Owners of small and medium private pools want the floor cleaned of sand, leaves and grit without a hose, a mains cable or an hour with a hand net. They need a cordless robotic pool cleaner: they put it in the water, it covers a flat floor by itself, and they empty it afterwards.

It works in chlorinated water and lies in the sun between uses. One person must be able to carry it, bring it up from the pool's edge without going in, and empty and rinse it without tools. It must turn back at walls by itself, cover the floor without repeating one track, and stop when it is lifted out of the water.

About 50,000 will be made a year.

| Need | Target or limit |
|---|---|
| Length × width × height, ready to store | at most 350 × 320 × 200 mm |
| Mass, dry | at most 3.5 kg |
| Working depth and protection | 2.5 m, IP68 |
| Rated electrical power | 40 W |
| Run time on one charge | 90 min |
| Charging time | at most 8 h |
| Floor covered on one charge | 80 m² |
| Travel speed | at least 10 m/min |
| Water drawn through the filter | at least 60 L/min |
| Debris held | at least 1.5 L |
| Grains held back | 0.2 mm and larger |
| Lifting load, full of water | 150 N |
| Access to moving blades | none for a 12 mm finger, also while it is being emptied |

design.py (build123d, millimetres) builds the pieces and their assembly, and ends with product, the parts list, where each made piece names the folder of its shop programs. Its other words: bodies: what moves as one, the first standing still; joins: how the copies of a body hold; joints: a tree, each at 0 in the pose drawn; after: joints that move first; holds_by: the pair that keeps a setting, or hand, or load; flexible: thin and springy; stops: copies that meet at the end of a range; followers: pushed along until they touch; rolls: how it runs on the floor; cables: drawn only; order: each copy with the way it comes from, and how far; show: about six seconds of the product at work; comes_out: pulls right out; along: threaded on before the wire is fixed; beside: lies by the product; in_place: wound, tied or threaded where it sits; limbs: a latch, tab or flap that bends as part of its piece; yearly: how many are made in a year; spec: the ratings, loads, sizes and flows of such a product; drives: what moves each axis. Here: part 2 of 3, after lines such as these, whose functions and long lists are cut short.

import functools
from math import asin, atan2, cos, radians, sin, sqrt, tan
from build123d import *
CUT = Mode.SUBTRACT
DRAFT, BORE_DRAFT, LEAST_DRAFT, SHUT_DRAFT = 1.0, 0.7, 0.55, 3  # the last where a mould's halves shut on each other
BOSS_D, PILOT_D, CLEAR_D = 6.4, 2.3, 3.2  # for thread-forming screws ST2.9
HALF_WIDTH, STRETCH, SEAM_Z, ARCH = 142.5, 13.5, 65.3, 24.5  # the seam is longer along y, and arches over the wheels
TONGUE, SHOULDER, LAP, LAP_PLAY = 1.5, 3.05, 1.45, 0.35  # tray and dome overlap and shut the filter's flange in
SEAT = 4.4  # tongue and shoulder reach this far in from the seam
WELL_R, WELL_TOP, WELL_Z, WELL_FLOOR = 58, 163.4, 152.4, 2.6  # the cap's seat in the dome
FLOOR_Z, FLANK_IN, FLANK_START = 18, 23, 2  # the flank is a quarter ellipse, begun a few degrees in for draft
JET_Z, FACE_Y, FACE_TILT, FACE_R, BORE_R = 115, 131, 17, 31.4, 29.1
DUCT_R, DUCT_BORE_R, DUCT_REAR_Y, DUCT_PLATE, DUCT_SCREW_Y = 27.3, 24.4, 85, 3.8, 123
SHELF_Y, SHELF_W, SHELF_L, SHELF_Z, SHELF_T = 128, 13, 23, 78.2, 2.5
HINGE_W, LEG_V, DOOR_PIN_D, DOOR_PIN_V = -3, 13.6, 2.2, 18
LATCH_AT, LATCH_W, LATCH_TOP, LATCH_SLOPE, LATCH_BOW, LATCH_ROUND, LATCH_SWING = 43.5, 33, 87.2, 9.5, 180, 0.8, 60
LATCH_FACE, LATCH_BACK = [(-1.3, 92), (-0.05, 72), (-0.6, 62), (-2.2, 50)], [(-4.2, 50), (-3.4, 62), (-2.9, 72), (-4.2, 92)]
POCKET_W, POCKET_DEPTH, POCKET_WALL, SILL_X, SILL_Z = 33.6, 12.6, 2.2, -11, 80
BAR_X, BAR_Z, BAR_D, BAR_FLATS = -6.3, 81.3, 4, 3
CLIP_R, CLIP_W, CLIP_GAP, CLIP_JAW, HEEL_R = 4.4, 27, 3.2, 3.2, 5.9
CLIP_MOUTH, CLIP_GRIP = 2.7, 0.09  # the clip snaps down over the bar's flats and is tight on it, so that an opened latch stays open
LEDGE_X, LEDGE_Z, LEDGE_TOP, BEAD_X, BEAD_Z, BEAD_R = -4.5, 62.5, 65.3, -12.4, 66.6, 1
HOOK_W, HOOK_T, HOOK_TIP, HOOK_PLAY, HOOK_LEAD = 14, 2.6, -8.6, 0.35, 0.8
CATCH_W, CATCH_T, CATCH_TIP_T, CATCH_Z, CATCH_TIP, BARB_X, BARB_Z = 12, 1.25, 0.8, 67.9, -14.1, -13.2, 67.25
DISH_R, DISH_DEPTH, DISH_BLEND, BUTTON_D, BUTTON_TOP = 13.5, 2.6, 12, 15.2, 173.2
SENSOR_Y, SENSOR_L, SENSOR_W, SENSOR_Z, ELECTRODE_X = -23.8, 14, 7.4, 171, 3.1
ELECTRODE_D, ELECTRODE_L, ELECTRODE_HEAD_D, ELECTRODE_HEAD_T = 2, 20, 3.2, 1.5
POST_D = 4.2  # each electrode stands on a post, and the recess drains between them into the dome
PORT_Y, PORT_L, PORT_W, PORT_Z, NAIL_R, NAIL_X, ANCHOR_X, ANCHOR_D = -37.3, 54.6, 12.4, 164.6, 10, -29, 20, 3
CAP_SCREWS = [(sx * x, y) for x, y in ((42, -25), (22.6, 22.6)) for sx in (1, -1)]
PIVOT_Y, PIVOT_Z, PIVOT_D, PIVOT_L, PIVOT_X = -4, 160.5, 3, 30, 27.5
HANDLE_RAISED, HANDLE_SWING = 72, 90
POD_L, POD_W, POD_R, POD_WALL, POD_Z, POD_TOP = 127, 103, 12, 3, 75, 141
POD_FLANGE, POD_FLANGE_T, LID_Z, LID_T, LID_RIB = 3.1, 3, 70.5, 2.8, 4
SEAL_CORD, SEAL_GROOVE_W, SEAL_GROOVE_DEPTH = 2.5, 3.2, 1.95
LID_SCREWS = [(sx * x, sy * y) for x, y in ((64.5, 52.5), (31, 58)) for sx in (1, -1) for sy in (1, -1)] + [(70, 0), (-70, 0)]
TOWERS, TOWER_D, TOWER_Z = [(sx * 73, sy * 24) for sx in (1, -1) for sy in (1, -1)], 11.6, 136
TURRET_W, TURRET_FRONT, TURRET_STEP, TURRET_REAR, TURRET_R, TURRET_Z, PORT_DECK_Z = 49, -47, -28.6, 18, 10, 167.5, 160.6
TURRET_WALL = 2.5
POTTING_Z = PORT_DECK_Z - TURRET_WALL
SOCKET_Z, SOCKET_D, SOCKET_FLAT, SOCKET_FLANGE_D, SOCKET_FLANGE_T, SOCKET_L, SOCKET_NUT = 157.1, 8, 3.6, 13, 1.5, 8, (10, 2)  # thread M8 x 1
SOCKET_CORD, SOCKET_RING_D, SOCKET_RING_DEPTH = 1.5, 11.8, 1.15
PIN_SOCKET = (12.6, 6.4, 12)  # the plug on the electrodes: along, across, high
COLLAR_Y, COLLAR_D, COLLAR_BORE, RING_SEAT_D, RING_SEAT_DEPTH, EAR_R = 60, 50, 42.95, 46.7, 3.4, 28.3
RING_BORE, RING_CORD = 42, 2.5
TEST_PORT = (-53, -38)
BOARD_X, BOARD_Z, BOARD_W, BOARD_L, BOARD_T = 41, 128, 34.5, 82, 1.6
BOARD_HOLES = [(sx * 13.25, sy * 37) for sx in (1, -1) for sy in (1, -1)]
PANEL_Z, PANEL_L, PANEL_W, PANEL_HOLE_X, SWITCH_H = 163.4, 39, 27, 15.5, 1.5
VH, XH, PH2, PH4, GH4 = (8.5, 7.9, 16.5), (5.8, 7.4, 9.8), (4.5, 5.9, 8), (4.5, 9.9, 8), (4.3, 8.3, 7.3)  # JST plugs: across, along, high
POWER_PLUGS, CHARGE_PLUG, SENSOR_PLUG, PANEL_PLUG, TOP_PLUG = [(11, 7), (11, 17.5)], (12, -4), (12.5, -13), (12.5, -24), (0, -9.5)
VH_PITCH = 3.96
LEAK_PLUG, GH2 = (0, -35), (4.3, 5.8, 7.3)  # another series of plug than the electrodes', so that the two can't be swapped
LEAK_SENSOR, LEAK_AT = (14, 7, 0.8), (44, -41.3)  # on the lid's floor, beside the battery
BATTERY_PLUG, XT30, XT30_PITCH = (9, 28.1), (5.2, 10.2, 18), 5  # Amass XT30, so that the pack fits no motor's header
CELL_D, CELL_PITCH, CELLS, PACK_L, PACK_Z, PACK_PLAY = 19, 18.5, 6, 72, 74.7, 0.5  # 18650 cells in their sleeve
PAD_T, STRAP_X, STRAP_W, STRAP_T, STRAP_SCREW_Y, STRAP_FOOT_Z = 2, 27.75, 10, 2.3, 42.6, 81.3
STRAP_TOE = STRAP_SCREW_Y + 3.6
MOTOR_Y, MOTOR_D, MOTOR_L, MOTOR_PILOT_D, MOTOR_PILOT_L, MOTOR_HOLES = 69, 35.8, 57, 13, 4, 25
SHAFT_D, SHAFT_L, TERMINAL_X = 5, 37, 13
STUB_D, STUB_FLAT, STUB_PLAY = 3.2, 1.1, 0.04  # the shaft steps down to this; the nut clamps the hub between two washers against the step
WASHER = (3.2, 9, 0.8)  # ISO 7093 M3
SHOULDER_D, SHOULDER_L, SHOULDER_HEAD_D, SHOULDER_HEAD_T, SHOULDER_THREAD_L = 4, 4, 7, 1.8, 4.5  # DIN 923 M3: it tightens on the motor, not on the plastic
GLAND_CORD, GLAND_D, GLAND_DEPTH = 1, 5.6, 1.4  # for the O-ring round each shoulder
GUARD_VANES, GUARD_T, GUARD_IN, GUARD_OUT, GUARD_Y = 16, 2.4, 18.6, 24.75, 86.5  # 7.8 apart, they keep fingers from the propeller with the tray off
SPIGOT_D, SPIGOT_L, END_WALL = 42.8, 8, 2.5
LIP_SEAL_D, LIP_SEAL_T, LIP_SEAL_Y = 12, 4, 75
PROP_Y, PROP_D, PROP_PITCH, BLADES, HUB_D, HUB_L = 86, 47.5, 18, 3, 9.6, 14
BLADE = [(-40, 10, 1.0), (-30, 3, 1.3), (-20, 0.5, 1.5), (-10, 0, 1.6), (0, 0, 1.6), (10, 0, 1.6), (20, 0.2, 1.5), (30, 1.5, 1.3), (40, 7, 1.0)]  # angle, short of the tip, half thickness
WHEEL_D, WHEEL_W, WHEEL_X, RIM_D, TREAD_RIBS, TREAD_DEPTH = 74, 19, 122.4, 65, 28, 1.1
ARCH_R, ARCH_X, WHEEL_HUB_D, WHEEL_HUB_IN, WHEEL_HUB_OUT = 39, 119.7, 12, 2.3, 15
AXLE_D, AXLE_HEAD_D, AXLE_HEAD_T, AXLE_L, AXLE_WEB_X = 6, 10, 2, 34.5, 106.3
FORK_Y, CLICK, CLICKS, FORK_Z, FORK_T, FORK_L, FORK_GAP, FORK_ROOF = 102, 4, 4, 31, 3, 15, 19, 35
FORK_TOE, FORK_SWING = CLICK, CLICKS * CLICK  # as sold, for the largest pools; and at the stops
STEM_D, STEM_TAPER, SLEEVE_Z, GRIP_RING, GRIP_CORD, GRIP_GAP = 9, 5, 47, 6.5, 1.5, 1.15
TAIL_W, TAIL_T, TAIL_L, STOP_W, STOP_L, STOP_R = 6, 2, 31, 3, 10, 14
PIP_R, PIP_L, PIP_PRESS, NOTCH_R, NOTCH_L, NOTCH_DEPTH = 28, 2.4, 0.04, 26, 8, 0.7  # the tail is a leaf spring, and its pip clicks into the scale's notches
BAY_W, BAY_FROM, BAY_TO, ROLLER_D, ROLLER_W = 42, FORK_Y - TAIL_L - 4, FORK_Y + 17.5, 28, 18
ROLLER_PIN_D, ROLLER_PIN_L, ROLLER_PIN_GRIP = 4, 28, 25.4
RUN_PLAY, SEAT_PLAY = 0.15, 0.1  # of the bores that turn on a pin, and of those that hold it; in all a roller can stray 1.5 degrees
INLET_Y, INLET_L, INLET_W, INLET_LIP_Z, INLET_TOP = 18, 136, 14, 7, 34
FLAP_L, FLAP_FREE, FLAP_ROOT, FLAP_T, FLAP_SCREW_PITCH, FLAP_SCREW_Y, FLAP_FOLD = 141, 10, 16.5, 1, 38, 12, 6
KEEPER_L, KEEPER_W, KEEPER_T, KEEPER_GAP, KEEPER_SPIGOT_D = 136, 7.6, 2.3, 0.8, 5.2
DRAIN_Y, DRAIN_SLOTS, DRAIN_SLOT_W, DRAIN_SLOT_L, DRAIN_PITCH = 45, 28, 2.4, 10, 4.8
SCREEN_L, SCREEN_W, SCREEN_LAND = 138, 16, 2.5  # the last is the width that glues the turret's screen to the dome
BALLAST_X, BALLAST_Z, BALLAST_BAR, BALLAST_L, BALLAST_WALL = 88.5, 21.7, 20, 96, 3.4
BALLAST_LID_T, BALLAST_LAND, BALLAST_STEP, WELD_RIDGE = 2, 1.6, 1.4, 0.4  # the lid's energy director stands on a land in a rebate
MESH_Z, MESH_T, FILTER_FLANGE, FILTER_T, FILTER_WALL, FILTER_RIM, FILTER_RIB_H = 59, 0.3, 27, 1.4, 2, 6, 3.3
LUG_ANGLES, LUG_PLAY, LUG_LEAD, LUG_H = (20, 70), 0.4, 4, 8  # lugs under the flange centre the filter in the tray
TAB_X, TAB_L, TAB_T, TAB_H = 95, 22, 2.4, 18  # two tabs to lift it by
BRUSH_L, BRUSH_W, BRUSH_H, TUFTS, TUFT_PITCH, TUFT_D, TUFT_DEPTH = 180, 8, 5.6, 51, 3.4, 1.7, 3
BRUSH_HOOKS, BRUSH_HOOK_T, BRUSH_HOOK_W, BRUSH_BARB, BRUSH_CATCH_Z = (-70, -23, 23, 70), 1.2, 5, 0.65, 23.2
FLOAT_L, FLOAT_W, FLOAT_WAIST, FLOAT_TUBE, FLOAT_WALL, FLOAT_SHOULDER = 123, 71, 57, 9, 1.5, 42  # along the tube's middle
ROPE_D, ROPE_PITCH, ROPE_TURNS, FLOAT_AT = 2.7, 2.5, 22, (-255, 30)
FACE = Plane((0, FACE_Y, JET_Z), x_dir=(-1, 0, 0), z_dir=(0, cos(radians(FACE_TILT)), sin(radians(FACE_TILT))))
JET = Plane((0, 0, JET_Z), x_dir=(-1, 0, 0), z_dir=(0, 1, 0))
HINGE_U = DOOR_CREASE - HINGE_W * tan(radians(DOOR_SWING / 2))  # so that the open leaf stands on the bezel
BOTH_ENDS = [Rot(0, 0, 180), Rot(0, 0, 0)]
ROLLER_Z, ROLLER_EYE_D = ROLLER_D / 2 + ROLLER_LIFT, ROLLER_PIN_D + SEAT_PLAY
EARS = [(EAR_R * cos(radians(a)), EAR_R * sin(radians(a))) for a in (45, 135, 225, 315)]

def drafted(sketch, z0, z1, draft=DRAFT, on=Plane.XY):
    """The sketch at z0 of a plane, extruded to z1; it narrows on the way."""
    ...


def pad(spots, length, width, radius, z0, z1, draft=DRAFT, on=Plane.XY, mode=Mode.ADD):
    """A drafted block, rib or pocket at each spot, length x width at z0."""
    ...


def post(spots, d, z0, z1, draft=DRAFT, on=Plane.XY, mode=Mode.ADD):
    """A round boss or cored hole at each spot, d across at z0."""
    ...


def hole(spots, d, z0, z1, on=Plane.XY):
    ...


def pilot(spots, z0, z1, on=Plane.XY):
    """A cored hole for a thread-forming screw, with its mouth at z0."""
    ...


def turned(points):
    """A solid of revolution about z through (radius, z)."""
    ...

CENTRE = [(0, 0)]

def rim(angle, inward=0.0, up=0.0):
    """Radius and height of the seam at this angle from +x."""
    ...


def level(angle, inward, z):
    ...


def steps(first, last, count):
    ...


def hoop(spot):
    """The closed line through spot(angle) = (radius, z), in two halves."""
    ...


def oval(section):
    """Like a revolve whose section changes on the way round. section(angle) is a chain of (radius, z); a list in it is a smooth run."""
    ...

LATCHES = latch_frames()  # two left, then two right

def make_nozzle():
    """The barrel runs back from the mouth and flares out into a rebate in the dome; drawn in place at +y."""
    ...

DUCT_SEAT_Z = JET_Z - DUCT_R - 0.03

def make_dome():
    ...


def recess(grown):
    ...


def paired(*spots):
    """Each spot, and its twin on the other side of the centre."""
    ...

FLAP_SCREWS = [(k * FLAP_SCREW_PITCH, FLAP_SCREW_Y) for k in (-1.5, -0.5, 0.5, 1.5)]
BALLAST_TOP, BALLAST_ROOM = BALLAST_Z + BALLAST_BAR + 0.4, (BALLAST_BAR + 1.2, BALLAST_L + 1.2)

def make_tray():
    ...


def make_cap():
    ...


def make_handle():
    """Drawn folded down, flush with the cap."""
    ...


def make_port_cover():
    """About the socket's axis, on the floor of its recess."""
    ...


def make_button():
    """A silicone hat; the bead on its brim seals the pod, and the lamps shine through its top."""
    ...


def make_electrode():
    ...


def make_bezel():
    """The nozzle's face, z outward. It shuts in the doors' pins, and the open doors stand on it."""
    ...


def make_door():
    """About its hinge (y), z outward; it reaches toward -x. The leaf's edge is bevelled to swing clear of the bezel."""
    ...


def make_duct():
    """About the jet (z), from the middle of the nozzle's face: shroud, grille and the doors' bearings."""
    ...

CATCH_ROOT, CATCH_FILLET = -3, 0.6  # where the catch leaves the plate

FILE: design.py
@functools.cache
def make_left_latch():
    """In its frame on the seam. The clip turns on the dome's bar; the hook goes under the tray's ledge, and the catch over its bead.
    The ledge's edge lies outside the bar, so the tray's weight draws the latch shut."""
    with BuildSketch() as plate:
        Polygon(*LATCH_BACK, (3, LATCH_BACK[-1][1]), (3, LATCH_BACK[0][1]), align=None)
    with BuildSketch() as clip:  # its mouth looks down, away from the load; its heel is drawn where it lands on the sill, and turned back
        sill, mouth = SILL_Z - BAR_Z, CLIP_MOUTH / 2
        with Locations((BAR_X, BAR_Z)):
            Circle(CLIP_R)
            Rectangle(CLIP_R, 2 * CLIP_R, align=(Align.MIN, Align.CENTER))
            Polygon((0, sill), (0, 0.7 * CLIP_R), (-0.7 * CLIP_R, 0.7 * CLIP_R), (-HEEL_R, sill + 0.8), (-sqrt(HEEL_R ** 2 - sill ** 2), sill), align=None, rotation=-LATCH_SWING)
            Circle((BAR_D - CLIP_GRIP) / 2, mode=CUT)
            side = [(mouth, 0), (mouth, -BAR_D / 2), (mouth + 0.5, -CLIP_JAW), (2 * CLIP_R, -CLIP_JAW), (2 * CLIP_R, -2 * CLIP_R)]
            Polygon(*[(-x, z) for x, z in side], *side[::-1], align=None, mode=CUT)
    with BuildSketch() as hook:
        top = LEDGE_Z - HOOK_PLAY
        Polygon((-2.5, top), (HOOK_TIP + HOOK_LEAD, top), (HOOK_TIP, top - HOOK_LEAD), (HOOK_TIP, top - HOOK_T + 0.8), (-2.5, top - HOOK_T), align=None)
    with BuildSketch() as catch:  # a tapered leaf, which lifts 0.9 over the bead
        root, tip = CATCH_Z + CATCH_T, CATCH_Z + CATCH_TIP_T
        Polygon((-2.5, CATCH_Z - 1), (-2.5, root + 1), (CATCH_ROOT, root + 1), (CATCH_ROOT, root), (BARB_X, tip), (CATCH_TIP, tip), (CATCH_TIP, CATCH_Z),
                (BARB_X - 0.2, BARB_Z), (BARB_X, BARB_Z), (BARB_X + CATCH_Z - BARB_Z, CATCH_Z), (CATCH_ROOT, CATCH_Z), (CATCH_ROOT, CATCH_Z - 1), align=None)
        fillet(catch.vertices().filter_by_position(Axis.X, CATCH_ROOT, CATCH_ROOT).filter_by_position(Axis.Y, CATCH_Z, root), CATCH_FILLET)
    with BuildPart() as latch:
        for section, start, width in ((plate, 0, LATCH_W), (clip, CLIP_GAP, CLIP_W), (hook, 0, HOOK_W), (catch, 0, CATCH_W)):
            for side in (1, -1):
                add(drafted(section.sketch, side * start / 2, side * width / 2, BORE_DRAFT, Plane.XZ))
        with BuildSketch(Plane.XZ) as outside:
            with BuildLine():
                Spline(*LATCH_FACE, (LATCH_FACE[-1][0] - 0.3, LATCH_FACE[-1][1] - 1))
                Polyline((LATCH_FACE[-1][0] - 0.3, LATCH_FACE[-1][1] - 1), (-20, LATCH_FACE[-1][1] - 1), (-20, LATCH_FACE[0][1]), LATCH_FACE[0])
            make_face()
        bow = Axis((-LATCH_BOW, 0, 0), (0, 0, 1))
        add(revolve(outside.sketch, bow, 14, mode=Mode.PRIVATE).rotate(bow, -7), mode=Mode.INTERSECT)
        split(bisect_by=Plane.XY.offset(LATCH_TOP).rotated((-LATCH_SLOPE, 0, 0)), keep=Keep.BOTTOM)  # the top follows the rim
        face = latch.faces().filter_by(GeomType.REVOLUTION).sort_by(SortBy.AREA)[-1]
        fillet(face.edges().sort_by(Axis.Z)[1:], LATCH_ROUND)
    return latch.part


def make_right_latch():
    with BuildPart() as latch:
        add(mirror(make_left_latch(), Plane.XZ, mode=Mode.PRIVATE))
    return latch.part



POD_ROOF = POD_TOP - POD_WALL
BOARD_SCREWS = [(BOARD_X + x, y) for x, y in BOARD_HOLES]
PANEL_SCREWS = [(PANEL_HOLE_X, 0), (-PANEL_HOLE_X, 0)]
ELECTRODES = [(ELECTRODE_X, SENSOR_Y), (-ELECTRODE_X, SENSOR_Y)]


def pod_ring(grown, z0, z1, draft=DRAFT, mode=Mode.ADD):
    """The pod's outline, that much larger all round."""
    pad(CENTRE, POD_L + 2 * grown, POD_W + 2 * grown, POD_R + grown, z0, z1, draft, mode=mode)


def pod_lobes(z0, z1, spots, width):
    """Lugs that tie screws and towers to the pod's flange."""
    for x, y in spots:
        corner = Vector(max(abs(x) - POD_L / 2 + POD_R, 0) * (1 if x > 0 else -1), max(abs(y) - POD_W / 2 + POD_R, 0) * (1 if y > 0 else -1))
        pad([(-width / 4, 0)], 1.5 * width, width, width, z0, z1, 0, Plane((x, y, 0), x_dir=corner, z_dir=(0, 0, 1)))


def turret(less, mode):
    for front, top in ((TURRET_FRONT, PORT_DECK_Z), (TURRET_STEP, TURRET_Z)):
        shift = 0.4 * (top == PORT_DECK_Z)
        pad([(0, (front + TURRET_REAR - 8 * shift) / 2)], TURRET_W - 2 * less, TURRET_REAR - 8 * shift - front - 2 * less, TURRET_R - less, POD_TOP - 4, top - less, mode=mode)


def make_pod():
    with BuildPart() as pod:
        pod_ring(0, POD_Z, POD_TOP)
        fillet(pod.edges().group_by(Axis.Z)[-1], 3.5)
        turret(0, Mode.ADD)
        pod_ring(POD_FLANGE, POD_Z, POD_Z + POD_FLANGE_T, 0)
        pod_lobes(POD_Z, POD_Z + POD_FLANGE_T, LID_SCREWS, BOSS_D + 0.6)
        pod_lobes(POD_Z, POD_Z + POD_FLANGE_T, TOWERS, TOWER_D + 0.6)
        pad(TOWERS[:1], TOWER_D + 0.7, 7, 0.5, POD_Z, POD_Z + POD_FLANGE_T, 0)  # a flat land for the gate
        post(LID_SCREWS, BOSS_D, POD_Z + 1, POD_Z + 11)
        post(TOWERS, TOWER_D, POD_Z + 1, TOWER_Z, BORE_DRAFT)
        pad([(x * 0.9, y) for x, y in TOWERS], 9, 2.4, 0, POD_Z + 1, TOWER_Z - 2, BORE_DRAFT)
        for turn in BOTH_ENDS:
            axis, wall = Plane(turn * JET.location), POD_W / 2 - 2
            post(CENTRE, COLLAR_D, wall, COLLAR_Y, on=axis)
            for angle in (45, 135, 225, 315):
                pad([(EAR_R - 3, 0)], BOSS_D + 6, BOSS_D, BOSS_D, wall, COLLAR_Y, on=Plane(axis.location * Rot(0, 0, angle)))
        post(ELECTRODES, POST_D, TURRET_Z - 1, SENSOR_Z)
        post(PANEL_SCREWS, 4.8, TURRET_Z - 1, TURRET_Z + 3)
        with BuildPart(mode=Mode.PRIVATE) as room:
            pod_ring(-POD_WALL, POD_Z, POD_ROOF)
            fillet(room.edges().group_by(Axis.Z)[-1], 1)
            turret(TURRET_WALL, Mode.ADD)
            post(BOARD_SCREWS, BOSS_D + 0.3, POD_TOP, BOARD_Z, mode=CUT)
            post([TEST_PORT], BOSS_D, POD_TOP, POD_TOP - 9, mode=CUT)
            post(PANEL_SCREWS, 4.8, TURRET_Z, PANEL_Z, mode=CUT)
            pad([(0, PORT_Y - 1.5)], SOCKET_FLANGE_D + 1.4, SOCKET_FLANGE_D + 3.8, 6, PORT_DECK_Z, SOCKET_Z, mode=CUT)
            pad([(0, SENSOR_Y)], SENSOR_L, SENSOR_W, 3, TURRET_Z - 1, POTTING_Z, mode=CUT)
        add(room.part, mode=CUT)
        for turn in BOTH_ENDS:
            axis = Plane(turn * JET.location)
            post(CENTRE, COLLAR_BORE + 0.2, COLLAR_Y, POD_W / 2 - 5, BORE_DRAFT, axis, CUT)
            hole(CENTRE, RING_SEAT_D, COLLAR_Y - RING_SEAT_DEPTH, COLLAR_Y, axis)
            post(CENTRE, RING_SEAT_D + 0.8, COLLAR_Y, COLLAR_Y - 1, 30, axis, CUT)
            hole(EARS, PILOT_D, COLLAR_Y - 8.5, COLLAR_Y, axis)
        pilot(LID_SCREWS, POD_Z, POD_Z + 9.3)
        post(TOWERS, TOWER_D - 3.6, POD_Z, TOWER_Z - 2.5, BORE_DRAFT, mode=CUT)
        hole(TOWERS, CLEAR_D, TOWER_Z - 3, TOWER_Z)
        pilot(BOARD_SCREWS, BOARD_Z, POD_ROOF)
        pilot([TEST_PORT], POD_TOP - 9, POD_TOP)
        post(PANEL_SCREWS, 1.85, PANEL_Z, TURRET_Z + 1.6, BORE_DRAFT, mode=CUT)
        hole(CENTRE, BUTTON_D + 0.4, PANEL_Z, TURRET_Z)
        add([Pos(0, PORT_Y) * bore for bore in drafted(d_shaft(SOCKET_D + 0.2, SOCKET_FLAT + 0.1), SOCKET_Z, PORT_DECK_Z, 0)], mode=CUT)  # its flat keeps the socket from turning
        hole([(0, PORT_Y)], SOCKET_D + 0.2, SOCKET_Z, SOCKET_Z + SOCKET_CORD + 0.2)
        hole([(0, PORT_Y)], SOCKET_RING_D, SOCKET_Z, SOCKET_Z + SOCKET_RING_DEPTH)
        pad([(0, SENSOR_Y)], SENSOR_L - 3.4, SENSOR_W - 3.4, 2, POTTING_Z, TURRET_Z - TURRET_WALL, mode=CUT)  # filled with potting
        hole(ELECTRODES, ELECTRODE_D + 0.06, TURRET_Z - TURRET_WALL, SENSOR_Z)
    return pod.part


STRAP_SCREWS = [(sx * STRAP_X, sy * STRAP_SCREW_Y) for sx in (1, -1) for sy in (1, -1)]
PACK_W = CELL_PITCH * (CELLS - 1) + CELL_D
SEAL_GROWN = -0.1  # the middle of the seal's groove, from the pod's outline


def make_pod_lid():
    floor = LID_Z + LID_T
    with BuildPart() as lid:
        pod_ring(POD_FLANGE, LID_Z, POD_Z)
        pod_lobes(LID_Z, LID_Z + LID_T, LID_SCREWS, BOSS_D + 1)
        post(LID_SCREWS, BOSS_D + 0.8, LID_Z + 1, POD_Z)
        pod_ring(-POD_WALL - 0.25, POD_Z, POD_Z + 3, 3)  # the lip that centres it in the pod
        pod_ring(-POD_WALL - 1.8, POD_Z + 3, floor, mode=CUT)
        with BuildPart(mode=CUT):
            pod_ring(SEAL_GROWN + SEAL_GROOVE_W / 2, POD_Z - SEAL_GROOVE_DEPTH, POD_Z, 0)
            pod_ring(SEAL_GROWN - SEAL_GROOVE_W / 2, POD_Z - SEAL_GROOVE_DEPTH, POD_Z, 0, CUT)
        post(STRAP_SCREWS, BOSS_D, floor - 1, STRAP_FOOT_Z)
        pad([(sx * (PACK_W / 2 + PACK_PLAY + 1.8), sy * 20) for sx in (1, -1) for sy in (1, -1)], 3.6, 2.6, 0, floor - 1, PACK_Z + CELL_D / 2 + 2)
        pod_ring(0.9, LID_Z, LID_Z - LID_RIB)  # ribs against the water's pressure; this one keeps the edge on its seal between the screws
        pod_ring(-1.1, LID_Z - LID_RIB, LID_Z, mode=CUT)
        pad([(x, 0) for x in (-42, -14, 14, 42)], 1.8, POD_W, 0.5, LID_Z + 1, LID_Z - LID_RIB)
        pad([(0, y) for y in (-22, 22)], POD_L, 1.8, 0.5, LID_Z + 1, LID_Z - LID_RIB)
        post(LID_SCREWS, CLEAR_D + 0.3, POD_Z, LID_Z, mode=CUT)
        pilot(STRAP_SCREWS, STRAP_FOOT_Z, floor)
    return lid.part


def make_pod_seal():
    with BuildPart() as seal:
        with BuildSketch(mode=Mode.PRIVATE) as path:
            RectangleRounded(POD_L + 2 * SEAL_GROWN, POD_W + 2 * SEAL_GROWN, POD_R + SEAL_GROWN)
        line = path.sketch.wire()
        with BuildSketch(Plane(line @ 0, z_dir=line % 0)):
            Circle(SEAL_CORD / 2)
        sweep(path=line)
    return seal.part


def make_strap():
    """Holds the battery down on its pad; the feet stand on z = 0."""
    top, leg, toe = PACK_Z + CELL_D - STRAP_FOOT_Z, PACK_L / 2 + PACK_PLAY, STRAP_TOE
    with BuildPart() as strap:
        with BuildSketch() as section:
            half = [(leg, top), (leg + 0.3, 0), (toe, 0), (toe, STRAP_T), (leg + STRAP_T + 0.3, STRAP_T), (leg + STRAP_T, top + STRAP_T)]
            Polygon(*half, *[(-x, y) for x, y in half[::-1]], align=None)
            fillet(section.vertices().group_by(Axis.Y)[-1], 2)
        add([half for side in (1, -1) for half in drafted(section.sketch, 0, side * STRAP_W / 2, BORE_DRAFT, Plane.YZ)])
        hole(paired((0, STRAP_SCREW_Y)), CLEAR_D, 0, STRAP_T)
    return strap.part


def make_battery_pad():
    with BuildPart() as foam:
        pad(CENTRE, PACK_W - 4, PACK_L - 4, 4, 0, PAD_T, 0)
    return foam.part


MOTOR_SCREWS = paired((MOTOR_HOLES / 2, 0))


def make_end_cap():
    """About the shaft (z), from the face that seats on the pod's collar. Its bore steadies the motor's can and takes its heat;
    its vanes reach into the duct, and guard the propeller's back."""
    seat, seals, room = MOTOR_Y - COLLAR_Y, LIP_SEAL_Y - COLLAR_Y, MOTOR_D / 2 + 0.2
    front, nose, spigot = seat + END_WALL, seals + 2 * LIP_SEAL_T + 0.6, SPIGOT_D / 2
    with BuildPart() as cap:
        with BuildSketch(Plane.XZ) as section:
            Polygon((room + 0.2, 0.6 - SPIGOT_L), (room + 0.7, -SPIGOT_L), (spigot - 0.6, -SPIGOT_L), (spigot - 0.1, -SPIGOT_L + 1.2), (spigot, 0), (COLLAR_D / 2, 0), (COLLAR_D / 2, END_WALL),
                    (spigot, END_WALL), (spigot - 0.2, front), (8.6, front), (8.4, nose),
                    (LIP_SEAL_D / 2 + 0.5, nose), (LIP_SEAL_D / 2 + 0.04, nose - 0.6), (LIP_SEAL_D / 2 - 0.04, seals), (SHAFT_D / 2 + 0.9, seals), (SHAFT_D / 2 + 0.9, seat + MOTOR_PILOT_L + 0.3),
                    (MOTOR_PILOT_D / 2 + 0.05, seat + MOTOR_PILOT_L + 0.3), (MOTOR_PILOT_D / 2 + 0.1, seat + 0.4), (MOTOR_PILOT_D / 2 + 0.45, seat), (room, seat), align=None)
            fillet(section.vertices().filter_by_position(Axis.Y, front, front).sort_by(Axis.X)[-1], 2.5)
        revolve()
        for angle in (45, 135, 225, 315):
            pad([(EAR_R - 1.5, 0)], BOSS_D + 3.6, BOSS_D + 0.6, BOSS_D, 0, END_WALL, 0, Plane.XY.rotated((0, 0, angle)))
        hole(EARS, CLEAR_D + 0.2, 0, END_WALL)
        for k in range(GUARD_VANES):
            pad([((GUARD_IN + GUARD_OUT) / 2, 0)], GUARD_OUT - GUARD_IN, GUARD_T, 0.8, END_WALL, GUARD_Y - COLLAR_Y, BORE_DRAFT, Plane.XY.rotated((0, 0, (k + 0.5) * 360 / GUARD_VANES)))
        post(MOTOR_SCREWS, GLAND_D + 3.4, front - 0.5, seat + SHOULDER_L)
        hole(MOTOR_SCREWS, SHOULDER_D + 0.2, seat, seat + SHOULDER_L)
        hole(MOTOR_SCREWS, GLAND_D, seat + SHOULDER_L - GLAND_DEPTH, seat + SHOULDER_L)
    return cap.part


def d_shaft(d, flat):
    with BuildSketch() as section:
        Circle(d / 2)
        with Locations((0, flat)):
            Rectangle(d, d, align=(Align.CENTER, Align.MIN), mode=CUT)
    return section.sketch


def blade_z(angle):
    return HUB_L / 2 + PROP_PITCH * angle / 360


def make_propeller():
    """Right-handed, z along the jet: it blows outward when it turns clockwise, seen from the nozzle."""
    with BuildPart() as propeller:
        post(CENTRE, HUB_D, 0, HUB_L, BORE_DRAFT)
        with BuildPart(mode=Mode.PRIVATE) as blade:
            for angle, short, thick in BLADE:
                with BuildSketch(Plane.XZ.rotated((0, 0, angle))):
                    z, tip = blade_z(angle), PROP_D / 2 - short
                    Polygon((HUB_D / 2 - 1.5, z - thick), (tip, z - thick * 0.45), (tip, z + thick * 0.45), (HUB_D / 2 - 1.5, z + thick), align=None)
            loft()
        with PolarLocations(0, BLADES):
            add(blade.part)
        for end in (0, HUB_L):  # the bore's waist centres it on the stub, and the washers hold it square
            add(drafted(d_shaft(STUB_D + STUB_PLAY, STUB_FLAT + STUB_PLAY / 2), HUB_L / 2, end, -LEAST_DRAFT), mode=CUT)
    return propeller.part


def make_main_board():
    with BuildPart() as board:
        pad(CENTRE, BOARD_W, BOARD_L, 2, 0, BOARD_T, 0)
        hole(BOARD_HOLES, CLEAR_D, 0, BOARD_T)
        hole([(x, y + s * VH_PITCH / 2) for x, y in POWER_PLUGS for s in (1, -1)], 1.7, 0, BOARD_T)
        hole([(BATTERY_PLUG[0], BATTERY_PLUG[1] + s * XT30_PITCH / 2) for s in (1, -1)], 1.8, 0, BOARD_T)
    return board.part


def make_top_board():
    with BuildPart() as board:
        pad(CENTRE, PANEL_L, PANEL_W, 5, 0, BOARD_T, 0)
        hole(PANEL_SCREWS, 2.4, 0, BOARD_T)
    return board.part


# ---------------------------------------------------------------- wheels, filter, flaps and brush

def make_wheel():
    """About the axle (z), from the tyre's inner side."""
    rim, hub, bore, web = RIM_D / 2, WHEEL_HUB_D / 2, (AXLE_D + RUN_PLAY) / 2, WHEEL_W - 2.6
    with BuildPart() as wheel:
        with BuildSketch(Plane.XZ):
            Polygon((bore + (WHEEL_HUB_IN + WHEEL_HUB_OUT) * tan(radians(LEAST_DRAFT)), -WHEEL_HUB_IN), (hub - 0.2, -WHEEL_HUB_IN), (hub + 0.1, WHEEL_HUB_OUT - 2.6), (9, WHEEL_HUB_OUT - 2.6), (13, web), (rim - 2.7, web), (rim - 2.4, 0),
                    (rim - 0.3, 0), (rim, WHEEL_W - 1.5), (rim, WHEEL_W), (12, WHEEL_W), (8, WHEEL_HUB_OUT), (bore, WHEEL_HUB_OUT), align=None)
        revolve()
        for k in range(6):  # ribs
            pad([((rim + hub) / 2 - 1.1, 0)], rim - hub + 0.2, 1.8, 0, web + 0.1, 2, BORE_DRAFT, Plane.XY.rotated((0, 0, 60 * k)))
        add(turned([(0, WHEEL_HUB_OUT), (8, WHEEL_HUB_OUT), (12, WHEEL_W), (0, WHEEL_W)]), mode=CUT)
    return wheel.part


def make_tyre():
    rim, tread = RIM_D / 2, WHEEL_D / 2
    with BuildPart() as tyre:
        with BuildSketch(Plane.XZ):
            Polygon((rim - 0.3, 0), (tread - 1, 0), (tread, 1), (tread, WHEEL_W - 1), (tread - 1, WHEEL_W), (rim, WHEEL_W), (rim, WHEEL_W - 1.5), align=None)
        revolve()
        with BuildSketch():
            with PolarLocations(tread, TREAD_RIBS, 180 / TREAD_RIBS):
                Polygon((-TREAD_DEPTH, -1.4), (0.5, -2.6), (0.5, 2.6), (-TREAD_DEPTH, 1.4), align=None)
        extrude(amount=WHEEL_W, mode=CUT)
    return tyre.part


BIG_CLIP, SMALL_CLIP = (5, 11, 0.7), (3.2, 7, 0.6)  # DIN 6799: groove, outside, thickness
CLIP_PLAY = 0.05
AXLE_GRIP = WHEEL_X + WHEEL_HUB_OUT + 0.3 - AXLE_WEB_X + 0.15  # from under the axle's head to its groove
AXLE = (AXLE_D, AXLE_L, AXLE_HEAD_D, AXLE_HEAD_T, AXLE_GRIP, BIG_CLIP)
ROLLER_PIN = (ROLLER_PIN_D, ROLLER_PIN_L, ROLLER_PIN_D + 3, 1.5, ROLLER_PIN_GRIP, SMALL_CLIP)


def clip_pin(d, length, head_d, head_t, grip, clip):
    """The head bears at z = 0; the groove takes a DIN 6799 clip."""
    r, head, groove, far = d / 2, head_d / 2, clip[0] / 2, -grip - clip[2] - CLIP_PLAY
    with BuildPart() as pin:
        with BuildSketch(Plane.XZ) as section:
            Polygon((0, -length), (r - 0.5, -length), (r, 0.5 - length), (r, far), (groove, far), (groove, -grip), (r, -grip), (r, 0), (head, 0), (head, head_t), (0, head_t), align=None)
            fillet(section.vertices().group_by(Axis.Y)[-1].sort_by(Axis.X)[-1], head_t / 2)
        revolve()
    return pin.part


def make_axle():
    return clip_pin(*AXLE)


def make_roller_pin():
    return clip_pin(*ROLLER_PIN)

def make_fork():
    """About its stem, at its height over the floor."""
    top, cheek, stem_top = FORK_Z + FORK_T, FORK_GAP / 2 + FORK_T / 2 + 0.1, SLEEVE_Z + GRIP_GAP
    with BuildPart() as fork:
        pad(CENTRE, FORK_GAP + 2 * FORK_T + 0.6, FORK_L, 2.5, FORK_Z, top, 0)
        with BuildSketch(Plane.XY.offset(FORK_Z)):
            Polygon((-TAIL_W / 2, 0), (-TAIL_W / 2, 6 - TAIL_L), (-0.6, -TAIL_L), (0.6, -TAIL_L), (TAIL_W / 2, 6 - TAIL_L), (TAIL_W / 2, 0), align=None)
        extrude(amount=TAIL_T)
        with BuildSketch(Plane.XZ.offset(PIP_R)):
            apex = FORK_ROOF + NOTCH_DEPTH + PIP_PRESS
            side = [(0.9, FORK_Z + TAIL_T), (0.9, apex - 0.9), (0.15, apex - 0.15)]
            Polygon(*side, *[(-x, z) for x, z in side[::-1]], align=None)
        extrude(amount=PIP_L / 2, both=True)
        pad([(s * cheek, 0) for s in (1, -1)], FORK_T + 0.3, FORK_L - 3.4, 1, FORK_Z, ROLLER_Z - 4.5, BORE_DRAFT)
        post(CENTRE, STEM_D + 4, top, FORK_ROOF, 2)
        post(CENTRE, STEM_D, FORK_ROOF, stem_top, STEM_TAPER)
        pilot(CENTRE, stem_top, FORK_ROOF + 1.5)
        post(CENTRE, 5.4, FORK_Z, top + 0.3, 10, mode=CUT)
        hole([(0, ROLLER_Z)], ROLLER_EYE_D, -FORK_GAP, FORK_GAP, Plane.YZ)
    return fork.part


def make_roller():
    """A rim and a hub on a web in the middle."""
    r, half, bore = ROLLER_D / 2, ROLLER_W / 2, (ROLLER_PIN_D + RUN_PLAY) / 2
    with BuildPart() as roller:
        with BuildSketch(Plane.XZ):
            side = [(4.2, half), (4.4, 1.2), (r - 2.6, 1.2), (r - 2.4, half - 0.6), (r - 0.9, half - 0.6), (r - 0.2, half - 1.4)]
            Polygon((bore, half), *side, (r, 0), *[(x, -z) for x, z in side[::-1]], (bore + ROLLER_W * tan(radians(LEAST_DRAFT)), -half), align=None)
        revolve()
    return roller.part


FILTER_EDGE, DISH_IN = LAP + 0.6, FILTER_FLANGE + 1.5  # from the seam to the filter's edge, and to the foot of its dish


def make_filter_frame():
    """From the mesh's underside. Its flange lies between tray and dome."""
    edge, eye, mesh_top, datum = FILTER_EDGE, DISH_IN + FILTER_RIM, MESH_Z + MESH_T, Plane.XY.offset(-MESH_Z)
    with BuildPart() as frame:
        add(datum * oval(lambda a: [rim(a, edge, TONGUE), rim(a, edge, TONGUE + FILTER_T), rim(a, FILTER_FLANGE + FILTER_WALL, TONGUE + FILTER_T), level(a, DISH_IN + FILTER_WALL, mesh_top + FILTER_WALL),
                                    level(a, eye, mesh_top + FILTER_WALL), level(a, eye, mesh_top), level(a, DISH_IN + 1.5, mesh_top), level(a, DISH_IN + 1.5, MESH_Z),
                                    level(a, DISH_IN, MESH_Z), rim(a, FILTER_FLANGE, TONGUE), rim(a, edge, TONGUE)]))
        with BuildSketch(Plane.XY.offset(MESH_T)):
            Circle(66)
            Circle(63, mode=CUT)
            for angle in steps(0, 330, 11):
                Rectangle(rim(angle, eye - 2)[0], 3, align=(Align.MIN, Align.CENTER), rotation=angle)
            Circle(16)
        extrude(amount=FILTER_RIB_H - MESH_T)
        pad(paired((TAB_X, 0)), TAB_L, TAB_T, TAB_T, MESH_T + 1, TAB_H)
        for angle in [middle + s * a for middle in (0, 180) for s in (1, -1) for a in LUG_ANGLES]:
            r, z = rim(angle, SEAT + LUG_PLAY, TONGUE - MESH_Z)
            for up, length, thick in ((FILTER_T / 2, 8, 1.6), (-LUG_H, 2, 1.2)):
                with BuildSketch(Plane.XY.rotated((0, 0, angle)).offset(z + up)):
                    with Locations((r + LUG_LEAD * up / LUG_H, 0)):
                        Rectangle(length, thick, align=(Align.MAX, Align.CENTER))
            loft(ruled=True)
        with BuildSketch(mode=Mode.PRIVATE) as notch:  # for a latch; behind it the flange roofs the tray's recess, and the dome's sill lands on it
            add(recess(0.5))
            Rectangle(-2 * SILL_X, 2 * POCKET_W, mode=Mode.INTERSECT)
        add([s for latch in LATCHES for s in drafted(notch.sketch, SEAM_Z - MESH_Z, BAR_Z + 3 - MESH_Z, 0, latch)], mode=CUT)
    return frame.part


def make_filter_mesh():
    with BuildPart() as mesh:
        extrude(Face(hoop(lambda a: level(a, DISH_IN + 1.5, 0))), MESH_T, dir=(0, 0, 1))
    return mesh.part


def make_drain_screen():
    """Keeps the sand in while the water drains."""
    with BuildPart() as screen:
        pad(CENTRE, SCREEN_L, SCREEN_W, 2, 0, MESH_T, 0)
    return screen.part


def make_turret_screen():
    """Covers the gap between the pod's turret and the dome, from under the cap's well."""
    # Its inner edge is cut 0.5 smaller than the turret and bends up against it, which isn't drawn
    middle, length, top = [(0, (TURRET_FRONT + TURRET_REAR) / 2)], TURRET_REAR - TURRET_FRONT, WELL_Z - WELL_FLOOR
    with BuildPart() as screen:
        pad(middle, TURRET_W + 1 + 2 * SCREEN_LAND, length + 1 + 2 * SCREEN_LAND, TURRET_R + 0.5 + SCREEN_LAND, top - MESH_T, top, 0)
        pad(middle, TURRET_W + 0.04, length + 0.04, TURRET_R + 0.02, POD_TOP - 4, WELL_Z, mode=CUT)
    return screen.part


def make_flap():
    """About the middle of the opening that it covers.."""
    with BuildPart() as flap:
        pad([(0, (FLAP_ROOT + 1.5 - FLAP_FREE) / 2)], FLAP_L, FLAP_ROOT + 1.5 + FLAP_FREE, 3, 0, FLAP_T, 0)
        hole(FLAP_SCREWS, KEEPER_SPIGOT_D + 0.1, 0, FLAP_T)
    return flap.part


def make_flap_keeper():
    """Its spigots seat on the tray at z = 0 and set the squeeze on the flap.."""
    with BuildPart() as keeper:
        pad([(0, FLAP_SCREW_Y)], KEEPER_L, KEEPER_W, 3, KEEPER_GAP, KEEPER_GAP + KEEPER_T, 0)
        post(FLAP_SCREWS, KEEPER_SPIGOT_D, KEEPER_GAP, 0, 0)
        hole(FLAP_SCREWS, CLEAR_D, 0, KEEPER_GAP + KEEPER_T)
    return keeper.part


def make_ballast():
    """Without the two bars the robot would weigh about as much as the water that it displaces, and wouldn't stay down."""
    with BuildPart() as bar:
        Box(BALLAST_BAR, BALLAST_L, BALLAST_BAR, align=(Align.CENTER, Align.CENTER, Align.MIN))
    return bar.part


def make_ballast_lid():
    # Drawn as moulded; the weld melts its ridge and lowers it onto the land
    with BuildPart() as lid:
        pad(CENTRE, *[size + 2 * BALLAST_LAND for size in BALLAST_ROOM], BALLAST_LAND, 0, BALLAST_LID_T, 0)
        with BuildSketch(mode=Mode.PRIVATE) as path:
            RectangleRounded(*[size + BALLAST_LAND for size in BALLAST_ROOM], BALLAST_LAND / 2)
        line = path.sketch.wire()
        with BuildSketch(Plane(line @ 0, x_dir=(0, 0, -1), z_dir=line % 0)):
            Polygon((0, -WELD_RIDGE), (WELD_RIDGE, -0.05), (WELD_RIDGE, 0.05), (0, WELD_RIDGE), align=None)
        sweep(path=line)
    return lid.part


TUFT_SPOTS = [((k - (TUFTS - 1) / 2) * TUFT_PITCH, 0) for k in range(TUFTS)]
BRUSH_Z = FLOOR_Z - BRUSH_H


def make_brush_strip():
    """Its back lies on the tray at z = 0."""
    catch = BRUSH_CATCH_Z - FLOOR_Z + 0.1
    with BuildPart() as strip:
        for side in (1, -1):
            pad([(0, -BRUSH_H / 2)], BRUSH_L, BRUSH_H, 0.5, 0, side * BRUSH_W / 2, on=Plane.XZ)
            for x0, x1 in ((-88.5, -35.5), (-33, -1.25), (1.25, 33), (35.5, 88.5)):
                pad([((x0 + x1) / 2, -BRUSH_H / 2 + 1.1)], x1 - x0, BRUSH_H - 0.8, 0, side * (BRUSH_W / 2 + 0.1), side * 1.8, 0, Plane.XZ, CUT)
        with BuildSketch(Plane.XZ):
            for x in BRUSH_HOOKS:
                way, t = (-1 if x > 0 else 1), BRUSH_HOOK_T / 2
                barbs = [(u, catch + 1.2 * k + z) for k in (0, 1) for u, z in ((t, 0), (t + BRUSH_BARB, 0), (t + BRUSH_BARB, 0.3))]
                outline = [(-t - 0.8, -0.5), (t, -0.5), *barbs, (t - 0.4, catch + 2.8), (-t, catch + 2.8), (-t + 0.2, 1.6), (-t - 0.8, 0)]  # a gusset backs its root
                Polygon(*[(x + way * u, z) for u, z in outline][::way], align=None)
        extrude(amount=1.8, both=True)
        hole(TUFT_SPOTS, TUFT_D - 0.2, -BRUSH_H, TUFT_DEPTH - BRUSH_H)
    return strip.part


# ---------------------------------------------------------------- float and rope

def float_outline(grown=0.0):
    """The middle line of the float's tube, as a face."""
    x, y, neck = FLOAT_L / 2, FLOAT_W / 2, ROPE_TURNS * ROPE_PITCH / 2 + 2.5
    with BuildSketch() as outline:
        half = [(neck, FLOAT_WAIST / 2), (FLOAT_SHOULDER + 1, y), (x, y), (x, -y), (FLOAT_SHOULDER + 1, -y), (neck, -FLOAT_WAIST / 2)]
        Polygon(*half, *[(-u, -v) for u, v in half], align=None)
        fillet(outline.vertices(), 9)
    return outline.sketch


def make_float_half():
    """Two of these are hot-plate welded face to face, in nests, into a hollow frame."""
    # The plate melts 0.3 off each face, which isn't drawn
    r = FLOAT_TUBE / 2
    with BuildPart() as half:
        line = float_outline().wire()
        with BuildSketch(Plane(line @ 0, x_dir=(0, 0, 1), z_dir=line % 0)):
            Circle(r)
            Circle(r - FLOAT_WALL, mode=CUT)
            Rectangle(r, 2 * r, align=(Align.MIN, Align.CENTER), mode=Mode.INTERSECT)
        sweep(path=line)
    return half.part


def make_rope():
    """3.3 m of braid, wound round the float's waist."""
    # Its turns are closed rings in one layer
    r = FLOAT_TUBE / 2 + ROPE_D / 2
    with BuildPart() as rope:
        with BuildSketch(Plane.XZ.offset(-FLOAT_WAIST / 2)) as turns:
            with Locations((0, r)):
                with GridLocations(ROPE_PITCH, 0, ROPE_TURNS, 1):
                    Circle(ROPE_D / 2)
        run = extrude(amount=FLOAT_WAIST)
        bend = revolve(turns.sketch, Axis((0, FLOAT_WAIST / 2, 0), (-1, 0, 0)), 180, mode=Mode.PRIVATE)
        add([bend, bend.rotate(Axis.X, 180), run.rotate(Axis.X, 180)])
    return rope.part


# ---------------------------------------------------------------- bought parts, to their sizes

def pan_screw(d, length, head_d, head_h, tip_d, tip_l):
    with BuildPart() as screw:
        add(turned([(0, -length), (tip_d / 2, -length), (d / 2, tip_l - length), (d / 2, 0), (head_d / 2, 0), (head_d / 2, 0.55 * head_h), (0.32 * head_d, head_h), (0, head_h)]))
        for size in ((0.5 * head_d, 0.13 * head_d), (0.13 * head_d, 0.5 * head_d)):
            pad(CENTRE, *size, 0, head_h, 0.45 * head_h, 0, mode=CUT)
    return screw.part


def make_shoulder_screw():
    r, head, end = SHOULDER_D / 2, SHOULDER_HEAD_D / 2, -SHOULDER_L - SHOULDER_THREAD_L
    with BuildPart() as screw:
        add(turned([(0, end), (1.15, end), (1.5, end + 0.4), (1.5, -SHOULDER_L), (r, -SHOULDER_L), (r, 0), (head, 0), (head, SHOULDER_HEAD_T - 0.4), (head - 0.4, SHOULDER_HEAD_T), (0, SHOULDER_HEAD_T)]))
        pad(CENTRE, SHOULDER_HEAD_D + 1, 0.8, 0, SHOULDER_HEAD_T, SHOULDER_HEAD_T / 2, 0, mode=CUT)
    return screw.part


def ring(bore, outside, thickness):
    return turned([(bore / 2, 0), (outside / 2, 0), (outside / 2, thickness), (bore / 2, thickness)])


def dowel(d, length):
    return turned([(0, 0), (0.4 * d, 0), (d / 2, 0.1 * d), (d / 2, length - 0.1 * d), (0.4 * d, length), (0, length)])


def make_motor():
    """Can, magnets and brush holder; the mounting face is z = 0."""
    r, journal = MOTOR_D / 2, SHAFT_D / 2 + 0.03
    with BuildPart() as motor:
        add(turned([(journal, MOTOR_PILOT_L), (MOTOR_PILOT_D / 2, MOTOR_PILOT_L), (MOTOR_PILOT_D / 2, 0), (r - 1, 0), (r, -1), (r, -MOTOR_L), (5, -MOTOR_L), (5, -MOTOR_L - 3.5),
                    (0, -MOTOR_L - 3.5), (0, -MOTOR_L - 2.5), (journal, -MOTOR_L - 2.5), (journal, 2.5 - MOTOR_L), (r - 1.2, 2.5 - MOTOR_L), (r - 1.2, -43), (12, -43),
                    (12, -8), (r - 1.2, -8), (r - 1.2, -3.5), (journal, -3.5)]))
        pad(paired((TERMINAL_X, 0)), 2.8, 0.6, 0, -MOTOR_L, -MOTOR_L - 6, 0)
        hole(MOTOR_SCREWS, 3, -4, 0)
    return motor.part


def make_motor_rotor():
    """Shaft, armature and commutator; the shaft ends in a stub with a flat and an M3 tip."""
    r, stub, step, thread = SHAFT_D / 2, STUB_D / 2, PROP_Y - MOTOR_Y - WASHER[2], PROP_Y - MOTOR_Y + HUB_L - 1
    with BuildPart() as rotor:
        add(turned([(0, -MOTOR_L - 2.4), (r, -MOTOR_L - 2.4), (r, -52), (4, -52), (4, -45), (9, -43), (11.5, -40), (11.5, -10), (9, -6), (4, -6), (4, -3.6), (r, -3.6),
                    (r, step - 0.6), (r - 0.2, step), (stub, step), (stub, thread), (1.5, thread), (1.5, SHAFT_L - 0.4), (1.1, SHAFT_L), (0, SHAFT_L)]))
        pad([(0, STUB_FLAT + 1)], 4, 2, 0, step + WASHER[2] / 2, SHAFT_L, 0, mode=CUT)
    return rotor.part


def make_lip_seal():
    r, shaft = LIP_SEAL_D / 2 + 0.1, SHAFT_D / 2
    return turned([(shaft + 0.5, 0), (r, 0), (r, LIP_SEAL_T), (r - 1, LIP_SEAL_T), (r - 1, 1.2), (shaft + 1.3, 1.2), (shaft + 1.3, 3.4), (shaft + 0.4, 3.4), (shaft - 0.05, 2.7), (shaft + 0.5, 1.6)])


def o_ring(bore, cord):
    with BuildPart() as torus:
        Torus((bore + cord) / 2, cord / 2)
    return torus.part


def make_lock_nut():
    with BuildPart() as nut:
        with BuildSketch():
            RegularPolygon(2.75, 6, major_radius=False)
        extrude(amount=2.4)
        post(CENTRE, 5.2, 2.4, 4, 14)
        hole(CENTRE, 3, 0, 4)
    return nut.part


def e_clip(groove, outside, thickness):
    jaw = 0.41 * groove
    with BuildPart() as clip:
        with BuildSketch():
            Circle(outside / 2)
            Circle(groove / 2, mode=CUT)
            Polygon((0, -jaw), (jaw, -jaw), (outside / 2 + 0.5, -0.6 * groove), (outside / 2 + 0.5, 0.6 * groove), (jaw, jaw), (0, jaw), align=None, mode=CUT)
        extrude(amount=thickness)
    return clip.part


def make_battery():
    """Six 18650 cells side by side in a sleeve, with the protection board at one end."""
    with BuildPart() as pack:
        with BuildSketch(Plane.XZ):
            with Locations((0, CELL_D / 2)):
                with GridLocations(CELL_PITCH, 0, CELLS, 1):
                    Circle(CELL_D / 2)
                Rectangle(PACK_W - CELL_D, CELL_D - 6)
        extrude(amount=PACK_L / 2, both=True)
        pad([(0, CELL_D / 2)], PACK_W, CELL_D, CELL_D, -PACK_L / 2, 6 - PACK_L / 2, 0, Plane.XZ)
    return pack.part


def make_socket():
    """Barrel socket 5.5 x 2.1 that goes in from behind, with its lead on; its flange seats on z = 0."""
    r, flange, top = SOCKET_D / 2, SOCKET_FLANGE_D / 2, PORT_DECK_Z + SOCKET_NUT[1] - SOCKET_Z
    with BuildPart() as socket:
        add(turned([(0, 2.5 - SOCKET_L), (r, 2.5 - SOCKET_L), (r, -SOCKET_FLANGE_T), (flange, -SOCKET_FLANGE_T), (flange, 0), (r, 0), (r, top),
                    (2.85, top), (2.85, top - 9.5), (1, top - 9.5), (1, top - 3.5), (0, top - 3.5)]))
        pad([(0, SOCKET_FLAT + 1)], SOCKET_D, 2, 0, SOCKET_CORD, top, 0, mode=CUT)
        pad(paired((0, 2.2)), 2, 0.5, 0, 2.5 - SOCKET_L, -SOCKET_L, 0)
    return socket.part


def make_socket_nut():
    with BuildPart() as nut:
        with BuildSketch():
            RegularPolygon(SOCKET_NUT[0] / 2, 6, major_radius=False)
            Circle(SOCKET_D / 2, mode=CUT)
        extrude(amount=SOCKET_NUT[1])
    return nut.part


def make_pin_socket():
    """Two sprung contacts, crimped to their leads, in one housing; its face is z = 0."""
    with BuildPart() as housing:
        pad(CENTRE, *PIN_SOCKET[:2], 1, 0, -PIN_SOCKET[2], 0)
        hole(paired((ELECTRODE_X, 0)), ELECTRODE_D - 0.09, 0, SENSOR_Z - POTTING_Z - ELECTRODE_L - 1)
    return housing.part


def plug(across, along, height):
    """A keyed header with its plug pushed home, standing on z = 0."""
    with BuildPart() as pair:
        pad(CENTRE, across, along, 0, 0, 0.55 * height, 0)
        pad([(0.4, 0)], across - 1.6, along - 0.8, 0, 0.55 * height, height, 0)
    return pair.part


def make_leak_sensor():
    """Two bare tracks side by side on a small board; water joins them."""
    with BuildPart() as sensor:
        pad(CENTRE, *LEAK_SENSOR[:2], 1, 0, LEAK_SENSOR[2], 0)
    return sensor.part


def make_desiccant():
    with BuildPart() as bag:
        Box(26, 44, 8, align=(Align.CENTER, Align.CENTER, Align.MAX))
        fillet(bag.edges(), 3)
    return bag.part


# ---------------------------------------------------------------- where the pieces lie

DOWN = Rot(180, 0, 0)
BOARD = Pos(BOARD_X, 0, BOARD_Z) * Rot(0, 180, 0)
PANEL = Pos(0, 0, PANEL_Z - BOARD_T)
JETS = [turn * JET.location for turn in BOTH_ENDS]
HINGES = [turn * FACE.location * Rot(0, 0, a) * Pos(HINGE_U, 0, HINGE_W) for turn in BOTH_ENDS for a in (0, 180)]
RAISED = Pos(0, PIVOT_Y, PIVOT_Z) * Rot(HANDLE_RAISED, 0, 0) * Pos(0, -PIVOT_Y, -PIVOT_Z)
WHEELS = [turn * Pos(WHEEL_X, 0, WHEEL_D / 2) * Rot(0, 90, 0) for turn in BOTH_ENDS]
SWIVELS = [turn * Pos(0, FORK_Y) * Rot(0, 0, FORK_TOE) for turn in BOTH_ENDS]
ROLLERS = [swivel * Pos(0, 0, ROLLER_Z) * Rot(0, 90, 0) for swivel in SWIVELS]
INLET_SEATS = [turn * Pos(0, INLET_Y, INLET_TOP) for turn in BOTH_ENDS]
DRAIN_SEATS = [turn * Pos(0, DRAIN_Y, FLOOR_Z) * Rot(0, 180, 0) for turn in BOTH_ENDS]
FLOAT = Pos(*FLOAT_AT, FLOAT_TUBE / 2 + ROPE_D) * Rot(0, 0, 70)

if __name__ == "__main__":
    nozzle, bezel, door, duct, left_latch, right_latch = make_nozzle(), make_bezel(), make_door(), make_duct(), make_left_latch(), make_right_latch()
    end_cap, propeller = make_end_cap(), make_propeller()
    wheel, tyre, axle, fork, roller = make_wheel(), make_tyre(), make_axle(), make_fork(), make_roller()
    flap, keeper, ballast, ballast_lid, strap = make_flap(), make_flap_keeper(), make_ballast(), make_ballast_lid(), make_strap()
    electrode, float_half, motor, rotor = make_electrode(), make_float_half(), make_motor(), make_motor_rotor()
    lip_seal, cap_ring, grip_ring, lock_nut, power_plug = make_lip_seal(), o_ring(RING_BORE, RING_CORD), o_ring(GRIP_RING, GRIP_CORD), make_lock_nut(), plug(*VH)
    axle_clip, roller_clip, gland_ring = e_clip(*BIG_CLIP), e_clip(*SMALL_CLIP), o_ring(SHOULDER_D, GLAND_CORD)
    screw, lid_screw = pan_screw(2.9, 9.5, 5.5, 2.4, 0.6, 2.3), pan_screw(2.9, 13, 5.5, 2.4, 0.6, 2.3)
    small_screw, motor_screw = pan_screw(2.2, 6.5, 4.2, 1.8, 0.4, 1.8), make_shoulder_screw()
    seal_washer, washer, tuft = ring(3, 6.4, 1), ring(*WASHER), turned([(0, 0), (TUFT_D / 2, 0), (TUFT_D / 2, BRUSH_Z + TUFT_DEPTH), (0, BRUSH_Z + TUFT_DEPTH)])
    handle_pin, roller_pin, drain_screen = dowel(PIVOT_D, PIVOT_L), make_roller_pin(), make_drain_screen()
    assembly = Compound(children=[
        Location() * make_tray(),  # Tray-1
        Location() * make_dome(),  # Dome-1
        Location() * make_cap(),  # Cap-1
        RAISED * make_handle(),  # Handle-1
        *[Pos(s * PIVOT_X, PIVOT_Y, PIVOT_Z) * Rot(0, 90 * s, 0) * handle_pin for s in (-1, 1)],  # Handle pin
        *[Pos(x, y, WELL_Z - WELL_FLOOR) * DOWN * screw for x, y in CAP_SCREWS],  # Cap screw
        Pos(0, PORT_Y, PORT_Z) * make_port_cover(),  # Port cover-1
        Location() * make_turret_screen(),  # Turret screen-1
        *[turn * nozzle for turn in BOTH_ENDS],  # Nozzle
        *[turn * FACE.location * bezel for turn in BOTH_ENDS],  # Bezel
        *[hinge * door for hinge in HINGES],  # Door
        *[jet * Pos(0, 0, FACE_Y) * duct for jet in JETS],  # Duct
        *[turn * Pos(0, DUCT_SCREW_Y, DUCT_SEAT_Z - SHELF_T) * DOWN * screw for turn in BOTH_ENDS],  # Duct screw
        *[frame.location * left_latch for frame in LATCHES[:2]],  # Left latch
        *[frame.location * right_latch for frame in LATCHES[2:]],  # Right latch
        Location() * make_pod(),  # Pod-1
        *[Pos(x, y, TOWER_Z - 2.5) * DOWN * screw for x, y in TOWERS],  # Pod screw
        Pos(0, 0, PANEL_Z) * make_button(),  # Button-1
        PANEL * make_top_board(),  # Top board-1
        PANEL * Pos(*TOP_PLUG) * DOWN * Rot(0, 0, 90) * plug(*GH4),  # Top board plug-1
        *[PANEL * Pos(x, y) * DOWN * small_screw for x, y in PANEL_SCREWS],  # Top board screw
        Pos(0, PORT_Y, SOCKET_Z) * make_socket(),  # Charging socket-1
        Pos(0, PORT_Y, SOCKET_Z + SOCKET_RING_DEPTH / 2) * o_ring(SOCKET_D, SOCKET_CORD),  # Socket O-ring-1
        Pos(0, PORT_Y, PORT_DECK_Z) * make_socket_nut(),  # Socket nut-1
        *[Pos(x, y, SENSOR_Z) * electrode for x, y in ELECTRODES],  # Water electrode
        Pos(0, SENSOR_Y, POTTING_Z) * make_pin_socket(),  # Electrode socket-1
        BOARD * make_main_board(),  # Main board-1
        *[BOARD * Pos(x, y, BOARD_T) * power_plug for x, y in POWER_PLUGS],  # Power plug
        BOARD * Pos(*BATTERY_PLUG, BOARD_T) * plug(*XT30),  # Battery plug-1
        BOARD * Pos(*CHARGE_PLUG, BOARD_T) * plug(*XH),  # Charge plug-1
        BOARD * Pos(*SENSOR_PLUG, BOARD_T) * plug(*PH2),  # Electrode plug-1
        BOARD * Pos(*PANEL_PLUG, BOARD_T) * plug(*PH4),  # Panel plug-1
        BOARD * Pos(*LEAK_PLUG, BOARD_T) * plug(*GH2),  # Leak plug-1
        *[BOARD * Pos(x, y, BOARD_T) * screw for x, y in BOARD_HOLES],  # Board screw
        Pos(-BOARD_X, 0, POD_ROOF) * make_desiccant(),  # Desiccant bag-1
        *[jet * Pos(0, 0, COLLAR_Y) * end_cap for jet in JETS],  # End cap
        *[jet * Pos(0, 0, COLLAR_Y - RING_SEAT_DEPTH / 2) * cap_ring for jet in JETS],  # End cap O-ring
        *[jet * Pos(x, y, COLLAR_Y + END_WALL) * screw for jet in JETS for x, y in EARS],  # End cap screw
        *[jet * Pos(0, 0, LIP_SEAL_Y + k * LIP_SEAL_T) * lip_seal for jet in JETS for k in (0, 1)],  # Shaft seal
        *[jet * Pos(0, 0, MOTOR_Y) * motor for jet in JETS],  # Motor
        *[jet * Pos(0, 0, MOTOR_Y) * rotor for jet in JETS],  # Motor rotor
        Pos(*TEST_PORT, POD_TOP) * seal_washer,  # Sealing washer-1
        Pos(*TEST_PORT, POD_TOP + 1) * screw,  # Leak test screw-1
        *[jet * Pos(x, y, MOTOR_Y + SHOULDER_L - GLAND_DEPTH / 2) * gland_ring for jet in JETS for x, y in MOTOR_SCREWS],  # Motor screw O-ring
        *[jet * Pos(x, y, MOTOR_Y + SHOULDER_L) * motor_screw for jet in JETS for x, y in MOTOR_SCREWS],  # Motor screw with locking patch
        *[jet * Pos(0, 0, z) * washer for jet in JETS for z in (PROP_Y - WASHER[2], PROP_Y + HUB_L)],  # Propeller washer
        *[jet * Pos(0, 0, PROP_Y) * propeller for jet in JETS],  # Propeller
        *[jet * Pos(0, 0, PROP_Y + HUB_L + WASHER[2]) * lock_nut for jet in JETS],  # Propeller nut
        Location() * make_pod_lid(),  # Pod lid-1
        Pos(0, 0, POD_Z - SEAL_GROOVE_DEPTH / 2) * make_pod_seal(),  # Pod seal-1
        *[Pos(x, y, LID_Z) * DOWN * lid_screw for x, y in LID_SCREWS],  # Lid screw
        Pos(0, 0, LID_Z + LID_T) * make_battery_pad(),  # Battery pad-1
        Pos(*LEAK_AT, LID_Z + LID_T) * make_leak_sensor(),  # Leak sensor-1
        Pos(0, 0, PACK_Z) * make_battery(),  # Battery-1
        *[Pos(s * STRAP_X, 0, STRAP_FOOT_Z) * strap for s in (-1, 1)],  # Battery strap
        *[Pos(x, y, STRAP_FOOT_Z + STRAP_T) * screw for x, y in STRAP_SCREWS],  # Strap screw
        Pos(0, 0, MESH_Z) * make_filter_frame(),  # Filter frame-1
        Pos(0, 0, MESH_Z) * make_filter_mesh(),  # Filter mesh-1
        *[place * wheel for place in WHEELS],  # Wheel
        *[place * tyre for place in WHEELS],  # Tyre
        *[place * Pos(0, 0, WHEEL_HUB_OUT + 0.3) * axle for place in WHEELS],  # Axle
        *[place * Pos(0, 0, WHEEL_HUB_OUT + 0.3 - AXLE_GRIP - BIG_CLIP[2]) * axle_clip for place in WHEELS],  # Axle clip
        *[place * fork for place in SWIVELS],  # Fork
        *[place * Pos(0, 0, SLEEVE_Z + GRIP_GAP / 2) * grip_ring for place in SWIVELS],  # Fork O-ring
        *[place * Pos(0, 0, SLEEVE_Z + GRIP_GAP) * washer for place in SWIVELS],  # Fork washer
        *[place * Pos(0, 0, SLEEVE_Z + GRIP_GAP + WASHER[2]) * screw for place in SWIVELS],  # Fork screw
        *[place * roller for place in ROLLERS],  # Roller
        *[place * Pos(0, 0, ROLLER_PIN_GRIP / 2) * roller_pin for place in ROLLERS],  # Roller pin
        *[place * Pos(0, 0, -ROLLER_PIN_GRIP / 2 - SMALL_CLIP[2]) * roller_clip for place in ROLLERS],  # Roller clip
